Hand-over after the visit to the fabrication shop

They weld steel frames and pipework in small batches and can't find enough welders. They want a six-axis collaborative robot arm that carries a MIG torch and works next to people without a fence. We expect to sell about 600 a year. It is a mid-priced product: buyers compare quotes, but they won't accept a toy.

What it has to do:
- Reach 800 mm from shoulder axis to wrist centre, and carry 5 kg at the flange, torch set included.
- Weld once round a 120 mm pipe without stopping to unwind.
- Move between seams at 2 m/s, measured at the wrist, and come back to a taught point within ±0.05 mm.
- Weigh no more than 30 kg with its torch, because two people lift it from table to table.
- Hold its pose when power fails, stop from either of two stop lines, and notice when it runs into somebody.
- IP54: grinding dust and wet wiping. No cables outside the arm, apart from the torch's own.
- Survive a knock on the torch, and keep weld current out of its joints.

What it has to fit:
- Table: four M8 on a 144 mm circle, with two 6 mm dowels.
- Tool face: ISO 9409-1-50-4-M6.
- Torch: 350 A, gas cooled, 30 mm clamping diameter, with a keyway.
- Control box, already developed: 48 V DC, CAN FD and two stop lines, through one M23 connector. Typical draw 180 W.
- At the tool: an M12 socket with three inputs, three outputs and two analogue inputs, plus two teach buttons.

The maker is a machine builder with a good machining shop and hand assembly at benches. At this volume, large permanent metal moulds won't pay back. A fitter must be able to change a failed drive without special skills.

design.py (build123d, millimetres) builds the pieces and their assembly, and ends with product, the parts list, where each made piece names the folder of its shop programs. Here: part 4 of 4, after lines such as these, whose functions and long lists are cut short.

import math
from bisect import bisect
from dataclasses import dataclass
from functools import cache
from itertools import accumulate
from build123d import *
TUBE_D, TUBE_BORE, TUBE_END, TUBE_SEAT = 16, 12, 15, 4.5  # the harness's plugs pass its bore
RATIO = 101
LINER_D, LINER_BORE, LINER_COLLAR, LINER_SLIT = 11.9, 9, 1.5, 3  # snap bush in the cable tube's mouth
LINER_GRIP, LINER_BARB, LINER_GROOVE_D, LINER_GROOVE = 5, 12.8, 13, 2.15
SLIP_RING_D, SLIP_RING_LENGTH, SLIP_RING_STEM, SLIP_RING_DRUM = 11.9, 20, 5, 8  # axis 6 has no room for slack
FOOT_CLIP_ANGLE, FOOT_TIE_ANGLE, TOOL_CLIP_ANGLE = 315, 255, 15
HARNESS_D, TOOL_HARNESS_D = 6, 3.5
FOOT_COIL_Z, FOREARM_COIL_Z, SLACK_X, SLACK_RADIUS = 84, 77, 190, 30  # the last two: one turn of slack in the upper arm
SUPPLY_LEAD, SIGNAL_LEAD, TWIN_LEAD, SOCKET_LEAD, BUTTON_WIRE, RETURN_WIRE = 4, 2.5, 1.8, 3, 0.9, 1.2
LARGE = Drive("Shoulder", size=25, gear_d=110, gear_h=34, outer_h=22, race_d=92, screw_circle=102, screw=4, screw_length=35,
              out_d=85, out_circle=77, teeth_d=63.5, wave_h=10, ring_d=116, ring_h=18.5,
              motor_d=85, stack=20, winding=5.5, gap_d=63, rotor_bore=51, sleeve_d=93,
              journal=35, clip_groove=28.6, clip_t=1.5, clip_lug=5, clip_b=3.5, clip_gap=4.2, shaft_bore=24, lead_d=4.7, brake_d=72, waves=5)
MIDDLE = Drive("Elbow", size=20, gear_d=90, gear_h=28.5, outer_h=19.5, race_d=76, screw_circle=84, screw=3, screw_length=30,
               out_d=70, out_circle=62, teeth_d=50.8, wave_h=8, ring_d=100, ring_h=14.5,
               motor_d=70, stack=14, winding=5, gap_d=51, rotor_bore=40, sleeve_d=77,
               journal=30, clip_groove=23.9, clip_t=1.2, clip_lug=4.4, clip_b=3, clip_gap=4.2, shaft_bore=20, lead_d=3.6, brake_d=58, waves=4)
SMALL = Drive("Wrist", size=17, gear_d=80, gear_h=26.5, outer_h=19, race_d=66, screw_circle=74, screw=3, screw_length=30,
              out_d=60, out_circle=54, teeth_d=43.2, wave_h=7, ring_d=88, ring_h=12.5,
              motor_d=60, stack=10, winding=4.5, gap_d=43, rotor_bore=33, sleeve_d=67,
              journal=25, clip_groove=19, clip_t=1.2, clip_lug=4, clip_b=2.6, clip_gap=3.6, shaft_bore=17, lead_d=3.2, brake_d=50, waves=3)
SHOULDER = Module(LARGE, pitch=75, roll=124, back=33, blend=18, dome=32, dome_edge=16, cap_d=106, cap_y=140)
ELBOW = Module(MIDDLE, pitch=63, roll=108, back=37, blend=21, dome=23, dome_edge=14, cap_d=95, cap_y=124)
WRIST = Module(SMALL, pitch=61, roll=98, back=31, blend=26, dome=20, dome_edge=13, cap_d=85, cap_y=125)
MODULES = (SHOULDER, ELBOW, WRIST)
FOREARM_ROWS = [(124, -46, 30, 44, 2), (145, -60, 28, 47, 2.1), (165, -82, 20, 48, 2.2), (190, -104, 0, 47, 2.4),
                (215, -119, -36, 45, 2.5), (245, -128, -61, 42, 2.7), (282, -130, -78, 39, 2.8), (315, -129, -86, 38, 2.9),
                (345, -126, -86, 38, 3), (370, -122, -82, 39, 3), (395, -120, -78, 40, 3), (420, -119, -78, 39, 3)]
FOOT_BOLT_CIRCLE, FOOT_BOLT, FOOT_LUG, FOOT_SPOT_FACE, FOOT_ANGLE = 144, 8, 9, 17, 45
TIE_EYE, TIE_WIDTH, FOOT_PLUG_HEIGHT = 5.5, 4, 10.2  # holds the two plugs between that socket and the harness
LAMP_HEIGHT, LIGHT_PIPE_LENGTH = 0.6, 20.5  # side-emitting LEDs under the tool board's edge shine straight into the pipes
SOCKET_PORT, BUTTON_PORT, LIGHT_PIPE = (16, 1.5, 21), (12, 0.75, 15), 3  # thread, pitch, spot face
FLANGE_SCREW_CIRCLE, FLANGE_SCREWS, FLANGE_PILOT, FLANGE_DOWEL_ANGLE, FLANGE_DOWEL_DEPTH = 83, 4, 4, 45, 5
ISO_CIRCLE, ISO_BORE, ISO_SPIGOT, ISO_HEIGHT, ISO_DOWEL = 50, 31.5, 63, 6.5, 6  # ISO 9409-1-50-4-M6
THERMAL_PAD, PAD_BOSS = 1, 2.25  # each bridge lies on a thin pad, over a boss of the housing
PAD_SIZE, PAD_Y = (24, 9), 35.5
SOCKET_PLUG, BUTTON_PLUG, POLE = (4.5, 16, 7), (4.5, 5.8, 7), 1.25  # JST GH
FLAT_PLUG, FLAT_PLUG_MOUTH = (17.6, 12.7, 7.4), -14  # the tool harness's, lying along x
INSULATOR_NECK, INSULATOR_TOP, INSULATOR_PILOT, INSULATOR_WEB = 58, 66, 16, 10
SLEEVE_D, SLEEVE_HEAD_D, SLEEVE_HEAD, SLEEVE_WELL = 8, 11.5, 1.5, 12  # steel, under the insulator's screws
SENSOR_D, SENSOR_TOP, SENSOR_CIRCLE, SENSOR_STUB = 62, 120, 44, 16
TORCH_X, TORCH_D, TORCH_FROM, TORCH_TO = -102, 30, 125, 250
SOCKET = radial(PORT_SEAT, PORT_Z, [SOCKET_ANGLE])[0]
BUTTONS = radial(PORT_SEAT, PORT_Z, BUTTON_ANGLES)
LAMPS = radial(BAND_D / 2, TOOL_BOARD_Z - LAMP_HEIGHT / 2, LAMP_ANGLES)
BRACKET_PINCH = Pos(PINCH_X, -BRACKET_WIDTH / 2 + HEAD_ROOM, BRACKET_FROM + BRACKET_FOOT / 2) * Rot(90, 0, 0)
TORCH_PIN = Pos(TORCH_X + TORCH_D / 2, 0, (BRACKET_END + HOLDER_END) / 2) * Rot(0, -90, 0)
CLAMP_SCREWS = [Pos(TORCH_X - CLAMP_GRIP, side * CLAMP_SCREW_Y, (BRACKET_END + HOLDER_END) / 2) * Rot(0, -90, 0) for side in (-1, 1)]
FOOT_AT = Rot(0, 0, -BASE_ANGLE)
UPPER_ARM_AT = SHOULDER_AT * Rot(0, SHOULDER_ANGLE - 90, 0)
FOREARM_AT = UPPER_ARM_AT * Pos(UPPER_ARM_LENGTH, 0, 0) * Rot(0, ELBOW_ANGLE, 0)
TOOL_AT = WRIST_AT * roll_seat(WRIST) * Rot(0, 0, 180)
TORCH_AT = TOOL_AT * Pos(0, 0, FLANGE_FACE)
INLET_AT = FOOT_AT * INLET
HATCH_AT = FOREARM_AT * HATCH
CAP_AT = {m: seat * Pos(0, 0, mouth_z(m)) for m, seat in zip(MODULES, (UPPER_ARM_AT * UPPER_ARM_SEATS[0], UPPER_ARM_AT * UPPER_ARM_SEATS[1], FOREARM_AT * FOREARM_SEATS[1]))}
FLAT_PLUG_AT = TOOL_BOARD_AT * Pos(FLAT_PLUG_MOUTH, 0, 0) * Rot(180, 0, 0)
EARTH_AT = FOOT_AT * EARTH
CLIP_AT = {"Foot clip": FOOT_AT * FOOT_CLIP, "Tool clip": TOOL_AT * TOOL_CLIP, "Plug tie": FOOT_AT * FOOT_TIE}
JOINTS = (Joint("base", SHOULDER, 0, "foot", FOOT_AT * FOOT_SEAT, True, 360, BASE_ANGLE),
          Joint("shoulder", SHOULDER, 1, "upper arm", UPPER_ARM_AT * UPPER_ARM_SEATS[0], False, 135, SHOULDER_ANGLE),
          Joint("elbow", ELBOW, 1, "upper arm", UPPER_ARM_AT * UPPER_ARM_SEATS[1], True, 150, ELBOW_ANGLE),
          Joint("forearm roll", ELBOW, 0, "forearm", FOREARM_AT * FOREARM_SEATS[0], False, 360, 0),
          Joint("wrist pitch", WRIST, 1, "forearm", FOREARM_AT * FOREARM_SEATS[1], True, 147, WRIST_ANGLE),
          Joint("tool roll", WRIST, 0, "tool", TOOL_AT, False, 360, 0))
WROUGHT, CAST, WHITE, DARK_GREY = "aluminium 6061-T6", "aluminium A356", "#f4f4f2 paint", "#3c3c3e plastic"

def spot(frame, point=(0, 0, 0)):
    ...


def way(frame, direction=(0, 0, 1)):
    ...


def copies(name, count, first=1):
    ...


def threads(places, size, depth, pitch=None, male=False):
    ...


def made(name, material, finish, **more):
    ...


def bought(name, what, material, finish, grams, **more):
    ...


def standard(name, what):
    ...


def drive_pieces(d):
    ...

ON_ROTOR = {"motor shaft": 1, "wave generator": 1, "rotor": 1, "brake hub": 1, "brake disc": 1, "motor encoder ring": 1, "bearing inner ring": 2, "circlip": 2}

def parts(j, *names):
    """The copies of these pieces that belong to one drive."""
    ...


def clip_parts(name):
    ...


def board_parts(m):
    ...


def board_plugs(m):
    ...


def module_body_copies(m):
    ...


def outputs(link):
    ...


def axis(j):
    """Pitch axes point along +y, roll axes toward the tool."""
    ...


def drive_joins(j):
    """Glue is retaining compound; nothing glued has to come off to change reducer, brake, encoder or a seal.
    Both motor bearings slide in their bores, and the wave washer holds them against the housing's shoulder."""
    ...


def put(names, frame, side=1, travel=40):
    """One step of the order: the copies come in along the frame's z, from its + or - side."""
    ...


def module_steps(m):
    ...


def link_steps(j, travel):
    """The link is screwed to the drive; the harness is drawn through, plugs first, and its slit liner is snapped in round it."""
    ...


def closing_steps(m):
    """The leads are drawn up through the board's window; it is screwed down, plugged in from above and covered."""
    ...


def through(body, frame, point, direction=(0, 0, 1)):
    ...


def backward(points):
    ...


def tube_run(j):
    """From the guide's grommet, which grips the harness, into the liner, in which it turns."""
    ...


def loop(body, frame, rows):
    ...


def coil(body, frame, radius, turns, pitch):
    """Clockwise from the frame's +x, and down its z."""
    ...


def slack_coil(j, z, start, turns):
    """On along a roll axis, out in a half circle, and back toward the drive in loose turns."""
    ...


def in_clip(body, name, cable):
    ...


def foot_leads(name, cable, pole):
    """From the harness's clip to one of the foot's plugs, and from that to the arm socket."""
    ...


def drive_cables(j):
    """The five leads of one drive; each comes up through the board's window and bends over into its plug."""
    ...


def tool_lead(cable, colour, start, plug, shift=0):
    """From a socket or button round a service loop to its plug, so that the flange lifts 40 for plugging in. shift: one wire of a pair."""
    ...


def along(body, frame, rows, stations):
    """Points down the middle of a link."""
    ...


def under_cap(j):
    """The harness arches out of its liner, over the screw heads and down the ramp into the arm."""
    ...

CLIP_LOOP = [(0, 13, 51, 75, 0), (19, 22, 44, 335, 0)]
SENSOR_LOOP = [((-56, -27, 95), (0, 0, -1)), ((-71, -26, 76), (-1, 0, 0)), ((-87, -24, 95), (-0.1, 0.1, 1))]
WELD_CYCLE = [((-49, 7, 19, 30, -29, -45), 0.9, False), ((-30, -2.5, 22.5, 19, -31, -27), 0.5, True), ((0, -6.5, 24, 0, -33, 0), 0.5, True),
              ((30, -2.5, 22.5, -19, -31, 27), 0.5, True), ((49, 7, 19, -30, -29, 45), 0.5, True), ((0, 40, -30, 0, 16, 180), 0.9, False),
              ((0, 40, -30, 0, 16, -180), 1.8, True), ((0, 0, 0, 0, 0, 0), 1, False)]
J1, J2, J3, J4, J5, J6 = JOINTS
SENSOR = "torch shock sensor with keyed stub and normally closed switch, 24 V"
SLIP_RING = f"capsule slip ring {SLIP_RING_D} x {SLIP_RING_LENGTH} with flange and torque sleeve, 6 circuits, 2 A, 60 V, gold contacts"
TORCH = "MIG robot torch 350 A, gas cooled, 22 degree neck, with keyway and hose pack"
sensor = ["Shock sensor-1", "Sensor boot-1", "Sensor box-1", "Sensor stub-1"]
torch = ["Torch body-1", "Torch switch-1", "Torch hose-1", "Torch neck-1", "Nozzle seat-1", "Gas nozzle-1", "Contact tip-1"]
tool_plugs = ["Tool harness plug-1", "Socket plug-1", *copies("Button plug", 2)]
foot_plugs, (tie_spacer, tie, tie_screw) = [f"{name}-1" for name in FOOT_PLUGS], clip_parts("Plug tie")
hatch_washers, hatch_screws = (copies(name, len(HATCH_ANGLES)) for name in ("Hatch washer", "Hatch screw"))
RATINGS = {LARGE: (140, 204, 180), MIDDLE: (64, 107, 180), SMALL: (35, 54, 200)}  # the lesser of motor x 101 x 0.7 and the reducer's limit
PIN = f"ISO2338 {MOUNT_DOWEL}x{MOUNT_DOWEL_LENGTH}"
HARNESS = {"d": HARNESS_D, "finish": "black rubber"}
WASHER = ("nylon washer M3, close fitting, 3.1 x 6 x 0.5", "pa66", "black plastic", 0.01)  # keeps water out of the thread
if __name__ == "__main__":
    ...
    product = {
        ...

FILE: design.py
        "pieces": (
            made("Foot", CAST, WHITE) | made("Foot plate", "aluminium 5052-H32", "plain aluminium") | standard("Foot plate screw", "ISO10642 M3x8")
            | made("Foot gasket", "foam", "black foam") | standard("Earth screw", "ISO4762 M4x6")
            | bought("Earth lug", "ring terminal M4, 1.5 mm2, bent", "copper", "tin", 0.9)
            | bought("Arm socket", "M23 hybrid panel socket with flange seal, keyed, 48 V 30 A with 8 signal poles and earth, with leads", "brass, nickel plated", "nickel", 60)
            | standard("Arm socket screw", "ISO4762 M3x8")
            | made("Upper arm", CAST, WHITE) | made("Forearm", CAST, WHITE)
            | made("Hatch cover", "ABS", DARK_GREY) | made("Hatch gasket", "foam", "black foam") | standard("Hatch screw", "ISO4762 M3x10")
            | bought("Hatch washer", *WASHER) | bought("Cover washer", *WASHER)
            | bought("Harness grommet", f"slit gripping grommet for a cable of {HARNESS_D}, hole {TUBE_BORE}, EPDM", "rubber", "black rubber", 0.6)
            | bought("Tool grommet", f"slit gripping grommet for a cable of {SLIP_RING_STEM}, hole {TUBE_BORE}, EPDM", "rubber", "black rubber", 0.7)
            | bought("Tube liner", f"open snap bush, bore {LINER_BORE}, for a hole of {TUBE_BORE}, grip {LINER_GRIP}", "pa66", "white plastic", 0.5)
            | bought("Slip ring", SLIP_RING, "PC", "black plastic", 6) | bought("Slip ring rotor", SLIP_RING, "pa66", "black plastic", 3)
            | standard("Slip ring screw", "ISO4762 M2x6")
            | bought("Foot supply plug", "XT30U keyed cable plug and cable socket, 2 poles, 15 A, 30 A peak", "pa66", "yellow plastic", 2)
            | bought("Foot bus plug", "Micro-Fit 3.0 latching cable plug and cable socket, 2 x 4 poles", "pa66", "black plastic", 3)
            | bought("Plug tie", f"releasable cable tie {TIE_WIDTH} wide, with screw eye M3", "pa66", "white plastic", 0.4)
            | bought("Foot clip", f"P-clip for a cable of {HARNESS_D}, M3", "pa66", "white plastic", 0.3)
            | bought("Tool clip", f"P-clip for a cable of {TOOL_HARNESS_D}, M3", "pa66", "white plastic", 0.3)
            | bought("Clip spacer", "aluminium round spacer M3 x 5, plain, outside 6", "aluminium", "plain aluminium", 0.27) | standard("Clip screw", "ISO4762 M3x12")
            | drive_pieces(LARGE) | drive_pieces(MIDDLE) | drive_pieces(SMALL)
            | made("Drive board", "FR4", "green") | made("Tool board", "FR4", "green")
            | bought("Board spacer", "aluminium round spacer M3 x 3, plain, outside 6", "aluminium", "plain aluminium", 0.16)
            | bought("Tool board spacer", "aluminium round spacer M3 x 3, plain, outside 6", "aluminium", "plain aluminium", 0.16)
            | standard("Board screw", "ISO4762 M3x10") | standard("Tool board screw", "ISO4762 M3x10")
            | bought("Thermal pad", f"self-adhesive thermal gap pad {PAD_SIZE[0]} x {PAD_SIZE[1]} x {THERMAL_PAD}, 3 W/mK", "silicone", "blue rubber", 0.6)
            | bought("Supply plug", "XT30PW right-angle header with keyed plug, 2 poles, 15 A, 30 A peak", "pa66", "yellow plastic", 3)
            | bought("Motor plug", "MR30PW right-angle header with keyed plug, 3 poles, 15 A, 30 A peak", "pa66", "yellow plastic", 4)
            | bought("Bus plug", "JST GH right-angle header with latching plug, 7 poles", "pa66", "white plastic", 0.7)
            | bought("Encoder plug", "JST GH right-angle header with latching plug, 6 poles", "pa66", "white plastic", 0.6)
            | bought("Brake plug", "JST GH right-angle header with latching plug, 2 poles", "pa66", "white plastic", 0.3)
            | bought("Tool harness plug", "Micro-Fit 3.0 right-angle header with latching plug, 2 x 3 poles, 8.5 A a pole", "pa66", "black plastic", 3)
            | bought("Button plug", "JST GH header with latching plug, 2 poles", "pa66", "white plastic", 0.3)
            | bought("Socket plug", "JST GH header with latching plug, 10 poles", "pa66", "white plastic", 0.9)
            | made("Flange body", WROUGHT, "#dcddd6 anodised aluminium") | made("Tool flange", WROUGHT, "#dcddd6 anodised aluminium")
            | standard("Flange screw", "ISO10642 M4x10") | standard("Flange dowel", "ISO2338 3x8")
            | bought("Tool socket", "screw-in tool socket M12 with O-ring, 12 poles, 30 V 1.5 A, M16 x 1.5 body", "brass, nickel plated", "nickel", 22,
                     threads=threads([Location()], SOCKET_PORT[0], 15, SOCKET_PORT[1], male=True) + threads([Pos(0, 0, 4)], 12, 9, 1))
            | bought("Socket cap", "M12 screw cap", "pa66", "black plastic", 3, threads=threads([Pos(0, 0, 4)], 12, 7, 1, male=True))
            | bought("Teach button", "sealed push button 12 mm, momentary, flush, 2 A", "stainless steel 304", "dark grey steel", 6,
                     threads=threads([Location()], BUTTON_PORT[0], 12, BUTTON_PORT[1], male=True))
            | bought("Light pipe", f"ribbed press-fit light pipe {LIGHT_PIPE} x {LIGHT_PIPE_LENGTH}, sealing", "PC", "grey plastic", 0.2)
            | made("Torch adapter", WROUGHT, "#dcddd6 anodised aluminium") | standard("Adapter screw", "ISO4762 M6x12") | standard("Adapter dowel", "ISO2338 6x24")
            | made("Insulator", "acetal (POM)", "#eeeee6 plastic") | standard("Insulator screw", "ISO4762 M5x20")
            | bought("Insulator sleeve", f"headed compression limiter M5, {SLEEVE_D} x {INSULATOR_WEB}", "mild steel S235", "zinc steel", 3)
            | standard("Sensor dowel", PIN) | standard("Holder dowel", PIN) | standard("Torch pin", PIN)
            | standard("Insert", "INSERT M5x10") | standard("Sensor screw", "ISO4762 M5x35")
            | bought("Shock sensor", SENSOR, "aluminium", "chrome", 420)
            | bought("Sensor boot", SENSOR, "rubber", "black rubber", 12) | bought("Sensor box", SENSOR, "pa66", "black plastic", 60)
            | bought("Sensor stub", SENSOR, "steel C45", "bright steel", 90)
            | made("Torch bracket", WROUGHT, "#ececec anodised aluminium") | made("Torch holder", WROUGHT, "#ececec anodised aluminium")
            | made("Torch clamp", WROUGHT, "#ececec anodised aluminium")
            | standard("Bracket screw", "ISO4762 M5x20") | standard("Clamp screw", "ISO4762 M4x16") | standard("Holder screw", "ISO4762 M5x40")
            | bought("Torch body", TORCH, "aluminium", "chrome", 300) | bought("Torch switch", TORCH, "pa66", "#30303a plastic", 20)
            | bought("Torch hose", TORCH, "pa66", "black plastic", 180) | bought("Torch neck", TORCH, "copper", "chrome", 140)
            | bought("Nozzle seat", TORCH, "phenolic", "black plastic", 5) | bought("Gas nozzle", TORCH, "copper", "copper", 60)
            | bought("Contact tip", TORCH, "copper", "copper", 35)),
        "bodies": {
            "foot": ["Foot-1", *clip_parts("Foot clip"), *clip_parts("Plug tie"), *foot_plugs, *outputs("foot")],
            **{m.drive.name.lower(): module_body_copies(m) for m in MODULES},
            "upper arm": ["Upper arm-1", "Shoulder cap-1", "Shoulder cap gasket-1", "Elbow cap-1", "Elbow cap gasket-1", *outputs("upper arm")],
            "forearm": ["Forearm-1", "Wrist cap-1", "Wrist cap gasket-1", "Hatch cover-1", "Hatch gasket-1", *hatch_washers, *hatch_screws,
                        *outputs("forearm")],
            "tool": ["Flange body-1", "Tool flange-1", *copies("Flange screw", FLANGE_SCREWS), "Flange dowel-1", "Tool board-1", *copies("Tool board spacer", 3),
                     *copies("Tool board screw", 3), *tool_plugs, "Tool socket-1", "Socket cap-1", *copies("Teach button", 2), *copies("Light pipe", 2),
                     "Torch adapter-1", *copies("Adapter screw", 4), "Adapter dowel-1", "Insulator-1", *copies("Insulator screw", 4), *copies("Insert", 4),
                     *copies("Sensor screw", 4), *sensor, "Torch bracket-1", "Torch holder-1", "Torch clamp-1", "Bracket screw-1", *copies("Clamp screw", 2),
                     *copies("Holder screw", 2), *copies("Insulator sleeve", 4), "Sensor dowel-1", *copies("Holder dowel", 2), "Torch pin-1", *torch,
                     *clip_parts("Tool clip"), "Slip ring-1", *copies("Slip ring screw", 2), *outputs("tool")],
            **{f"{j.name} motor": parts(j, *ON_ROTOR) for j in JOINTS}},
        # Every screw in metal is locked with a pre-applied patch, and faces clamped metal to metal get flange sealant
        "joins": [
            *[join for j in JOINTS for join in drive_joins(j)],
            ["Shoulder cap-1", "Upper arm-1", "snap"], ["Elbow cap-1", "Upper arm-1", "snap"], ["Wrist cap-1", "Forearm-1", "snap"],
            # Header and plug are one piece each: the header is soldered, and the plug latches in it
            *[[plug, *board_parts(m)["Drive board"], "solder"] for m in MODULES for plug in board_plugs(m)],
            *[[pad, f"{m.drive.name} housing-1", "glue"] for m in MODULES for pad in board_parts(m)["Thermal pad"]],
            *[[plug, "Tool board-1", "solder"] for plug in tool_plugs], *[[tie, plug, "tie"] for plug in foot_plugs],
            *[[pipe, "Flange body-1", "press"] for pipe in copies("Light pipe", 2)],
            ["Flange dowel-1", "Flange body-1", "press"], ["Adapter dowel-1", "Torch adapter-1", "press"], ["Torch pin-1", "Torch holder-1", "press"],
            *[[pin, "Torch bracket-1", "press"] for pin in copies("Holder dowel", 2)],
            *[[pin, "Insulator-1", "press"] for pin in ["Sensor dowel-1", *copies("Insulator sleeve", 4)]],
            *[[insert, "Insulator-1", "press"] for insert in copies("Insert", 4)],  # knurled and set in hot, drawn smooth
            ["Torch bracket-1", "Sensor stub-1", "clamp"], ["Torch clamp-1", "Torch body-1", "clamp"]],
        # The ranges are the controller's, which also keeps the torch off the arm; there are no stops
        "joints": [
            *[{"name": j.name, "type": "hinge", "on": j.link if j.carried else j.body, "moves": j.body if j.carried else j.link,
               "at": spot(j.fixed), "axis": axis(j), "range": [-j.limit - j.angle, j.limit - j.angle]} for j in JOINTS],
            *[{"name": f"{j.name} motor", "type": "hinge", "on": j.body, "moves": f"{j.name} motor", "at": spot(j.fixed), "axis": axis(j)} for j in JOINTS]],
        "couples": [{"follows": f"{j.name} motor", "drive": j.name, "ratio": -RATIO if j.carried else RATIO,
                     "between": parts(j, "wave generator", "circular spline"), "unit": True} for j in JOINTS],
        "drives": [{"joint": j.name, "by": parts(j, "stator", "rotor"), "brake": True, **dict(zip(("rated", "peak", "speed"), RATINGS[j.drive]))} for j in JOINTS],
        "tools": [{"on": "Tool flange-1", "at": spot(TORCH_AT), "payload_kg": 5}],
        # Both rails come from the control box, by the arm socket, two plugs in the foot and the black harness: PTFE wires, loose in a sleeve,
        #   which passes from board to board. Behind each grommet it parts into a supply lead and a bus lead. The green lead bonds the foot
        #   to the earth pole.
        # Twist: only the grommets and the foot's clip grip the harness. Between them lie 1.0 m for axis 1, 0.85 m for axes 2 and 3 together
        #   and 1.45 m for axes 4 and 5, which keeps it under 360 degrees a metre at full swing. Axis 6 has a slip ring.
        # Motor rail: 48 V DC (PELV), 4 A typical and 25 A peak, 2 x 1.5 mm2, through the box's fuse and two contactors. It feeds only the
        #   bridges; the box's brake chopper lies on the arm's side of the contactors. Its 0 V wire is the only return of both rails.
        # Control rail: 48 V DC, 1.5 A, through a 2 A fuse in the box, on two of the bus lead's seven wires of 0.14 mm2; the others are the
        #   two stop lines, the screen and the bus pair. No stop opens it. Behind a fuse of its own each drive board makes 3.3 V, 0.4 A for its
        #   controller, encoders and the FRAM that counts the turns, and 24 V, 0.8 A for its brakes, and from that 12 V for its gate drivers.
        #   The screen passes over each board and is earthed only in the box, so it carries no current; if the 0 V wire opens, the boards
        #   beyond it die and their brakes shut.
        # Stop button: the drives brake on a ramp and close the brakes; after 0.3 s the box drops both stop lines and opens the contactors.
        #   Either line alone cuts the 24 V on every drive board, without the controller: no gate drive, all six brakes shut, and no tool output.
        # To free a person, the box's release key raises the stop lines with the contactors open, and the pendant opens one brake at a time.
        # Each motor: one three-phase bridge of its module's board with three current amplifiers, by the orange lead (3 x 1.5, 0.75 or 0.5 mm2).
        # Each brake: a low-side switch with a clamp for quick closing, from the 24 V (limited to 1.5 A), by the red lead.
        # Tool board: by the slip ring and the thin harness (control rail, 0 V from the wrist board's spare supply plug, both stop lines, bus pair)
        #   and a 1 A fuse. It makes its own 3.3 V, and 24 V, 0.6 A behind a resettable fuse for the tool socket (3 inputs, 3 outputs, 2 analogue,
        #   each with a suppressor), and reads each teach button by two blue wires.
        # Shock sensor: its contact runs to the torch's switch box and on through the hose pack to the control box, which halts the arm
        #   with its drives holding, so that it can be jogged clear.
        "cables": [
            {**HARNESS, "through": [*tube_run(J1), *slack_coil(J1, FOOT_COIL_Z, FOOT_CLIP_ANGLE + 90, 3), *in_clip("foot", "Foot clip", HARNESS_D)]},
            *foot_leads("Foot supply plug", SUPPLY_LEAD, (0, -1)), *foot_leads("Foot bus plug", SIGNAL_LEAD, (0, -6)),
            {**HARNESS, "through": [*tube_run(J2), *under_cap(J2), *coil("upper arm", UPPER_ARM_AT * Pos(SLACK_X, -112, 0) * Rot(90, 0, 90), SLACK_RADIUS, 1, 10),
                                    *backward(tube_run(J3) + under_cap(J3))]},
            {**HARNESS, "through": [*tube_run(J4), *slack_coil(J4, FOREARM_COIL_Z, 0, 3.25), through("forearm", FOREARM_AT, (171, -46, -22), (0.3, -1, 0.7)),
                                    *along("forearm", FOREARM_AT, FOREARM_ROWS, (215, 245, 282)), *backward(tube_run(J5) + under_cap(J5))]},
            {**HARNESS, "d": TOOL_HARNESS_D, "through": [through("tool", TOOL_AT, (0, 0, SMALL.boss_front)), *loop("tool", TOOL_AT, CLIP_LOOP),
                                                         *in_clip("tool", "Tool clip", TOOL_HARNESS_D),
                                                         *[through("tool", TOOL_AT * Rot(0, 0, a), (29, 0, z), (0, -1, 0)) for a, z in ((-50, 44), (-112, 51))],
                                                         through("tool", FLAT_PLUG_AT, (-11, 11, FLAT_PLUG[2] / 2), (0, -1, 0)),
                                                         through("tool", FLAT_PLUG_AT, (0, 0, FLAT_PLUG[2] / 2), (1, 0, 0))]},
            {"d": 2.5, "finish": "green plastic", "through": [through("foot", INLET_AT, (0, 6, -14), (0, 0, -1)), through("foot", EARTH_AT, (8, 8, 16), (-1, -0.1, 0)),
                                                              through("foot", EARTH_AT, (0, 7, 8), (0, 0, -1))]},
            *[cable for j in JOINTS for cable in drive_cables(j)],
            tool_lead(SOCKET_LEAD, "grey", SOCKET * Pos(0, 0, -15), 0),
            *[tool_lead(BUTTON_WIRE, "blue", at * Pos(0, 0, -18), k, side * POLE / 2) for k, at in enumerate(BUTTONS, 1) for side in (1, -1)],
            {"d": 3, "finish": "black rubber", "through": [through("tool", TORCH_AT, (-56, -17, SENSOR_TOP - 15), (0, -1, 0)),
                                                           *[through("tool", TORCH_AT, *row) for row in SENSOR_LOOP],
                                                           through("tool", TORCH_AT, (TORCH_X + 10, -TORCH_D / 2 - 4, TORCH_FROM + 8))]}],
        # The harnesses are finished and tested beforehand: their plugs pass the cable tubes, and all grommets and liners are slit.
        # A roll drive takes its harness on the bench; the far end is drawn on through the link as the arm goes together, and its slack is laid in.
        # The arm socket comes with short leads, which are plugged to the harness in the open foot.
        "order": [
            {"put": ["Foot-1"]},
            put(["Arm socket-1"], INLET_AT, 1, 25), put(copies("Arm socket screw", 4), INLET_AT, 1, 25),
            module_steps(SHOULDER), put(["@shoulder module"], J1.fixed, -1, 45), *link_steps(J1, 65),
            *[put([name], J1.fixed, 1, 55) for name in [*clip_parts("Foot clip"), tie_spacer]],
            {"group": "foot plugs", "steps": [{"put": foot_plugs[:1]}, put(foot_plugs[1:], J1.fixed, 1, 15), {"put": [tie], "in_place": "tied"}]},
            {"put": ["@foot plugs"], "path": [[12 * v for v in way(CLIP_AT["Plug tie"], (-1, 0, 0))], [0, 0, -55]]}, put([tie_screw], J1.fixed, 1, 55),
            put(["Earth lug-1"], EARTH_AT, 1, 55), put(["Earth screw-1"], EARTH_AT, 1, 60),
            put(["Foot gasket-1"], FOOT_AT, -1, 10), put(["Foot plate-1"], FOOT_AT, -1, 10), put(copies("Foot plate screw", 4), FOOT_AT, -1, 15),
            put(["Upper arm-1"], J2.fixed, 1, 45), *link_steps(J2, 45),
            module_steps(ELBOW), put(["@elbow module"], J3.fixed, -1, 45), *link_steps(J3, 45),
            put(["Forearm-1"], J4.fixed, 1, 40), *link_steps(J4, 90),
            module_steps(WRIST), put(["@wrist module"], J5.fixed, -1, 45), *link_steps(J5, 45),
            put(["Flange body-1"], TOOL_AT), *link_steps(J6, 55), put(["Flange dowel-1"], TOOL_AT, 1, 10),
            *[put([name], TOOL_AT) for name in clip_parts("Tool clip")],
            put(["Tool socket-1"], TOOL_AT * SOCKET, 1, 25), put(["Socket cap-1"], TOOL_AT * SOCKET, 1, 15),
            *[put([name], TOOL_AT * at, 1, 25) for name, at in zip(copies("Teach button", 2) + copies("Light pipe", 2), BUTTONS + LAMPS)],
            {"group": "tool flange", "steps": [
                {"put": ["Tool board-1"]}, put(tool_plugs, TOOL_AT, -1, 10), put(copies("Tool board spacer", 3), TOOL_AT, 1, 10),
                put(["Tool flange-1"], TOOL_AT, 1, 10), put(copies("Tool board screw", 3), TOOL_AT, -1, 20)]},
            put(["@tool flange"], TOOL_AT, 1, 25), put(copies("Flange screw", FLANGE_SCREWS), TOOL_AT, 1, 20),
            *[step for m in MODULES for step in closing_steps(m)],
            put(["Hatch gasket-1"], HATCH_AT, 1, 30), put(["Hatch cover-1"], HATCH_AT, 1, 30),
            put(hatch_washers, HATCH_AT, 1, 30), put(hatch_screws, HATCH_AT, 1, 30),
            *[put([f"{m.drive.name} {piece}-1"], CAP_AT[m], 1, 20) for m in MODULES for piece in ("cap gasket", "cap")],
            put(["Torch adapter-1"], TOOL_AT, 1, 10), put(["Adapter dowel-1"], TOOL_AT, 1, 25), put(copies("Adapter screw", 4), TOOL_AT, 1, 25),
            {"group": "insulator", "steps": [{"put": ["Insulator-1"]}, put(copies("Insert", 4), TOOL_AT, 1, 15), put(copies("Insulator sleeve", 4), TOOL_AT, 1, 60),
                                             put(["Sensor dowel-1"], TOOL_AT, 1, 15)]},
            put(["@insulator"], TOOL_AT, 1, 15), put(copies("Insulator screw", 4), TOOL_AT, 1, 75),
            put(sensor, TOOL_AT), put(copies("Sensor screw", 4), TOOL_AT, 1, 110),
            put(["Torch bracket-1"], TOOL_AT), put(["Bracket screw-1"], TORCH_AT * BRACKET_PINCH),
            {"group": "holder", "steps": [{"put": ["Torch holder-1"]}, put(["Torch pin-1"], TORCH_AT * TORCH_PIN, 1, 15)]},
            put(copies("Holder dowel", 2), TOOL_AT, 1, 15), put(["@holder"], TOOL_AT, 1, 10), put(copies("Holder screw", 2), TOOL_AT, 1, 55),
            put(torch, TORCH_AT * CLAMP_SCREWS[0], 1, 110), put(["Torch clamp-1"], TORCH_AT * CLAMP_SCREWS[0]), put(copies("Clamp screw", 2), TORCH_AT * CLAMP_SCREWS[0])],
        "show": [{"move": dict(zip((j.name for j in JOINTS), angles)), "seconds": seconds, "steady": welding} for angles, seconds, welding in WELD_CYCLE],
        "spec": {"grams": 26000, "volts": 48, "watts": 180, "ip": 54,  # 24 kg of arm, and an estimated 2 kg of torch set
                 "mates": [["Tool flange-1", f"PCD {ISO_CIRCLE}"], ["Foot-1", f"PCD {FOOT_BOLT_CIRCLE}"]],
                 "loads": [{"on": "Tool flange-1", "newtons": 100, "way": [0, 0, -1], "at": spot(TORCH_AT)}]},  # the payload at 2 g
        "stands": False,
        "mounted": ["Foot-1"],
    }
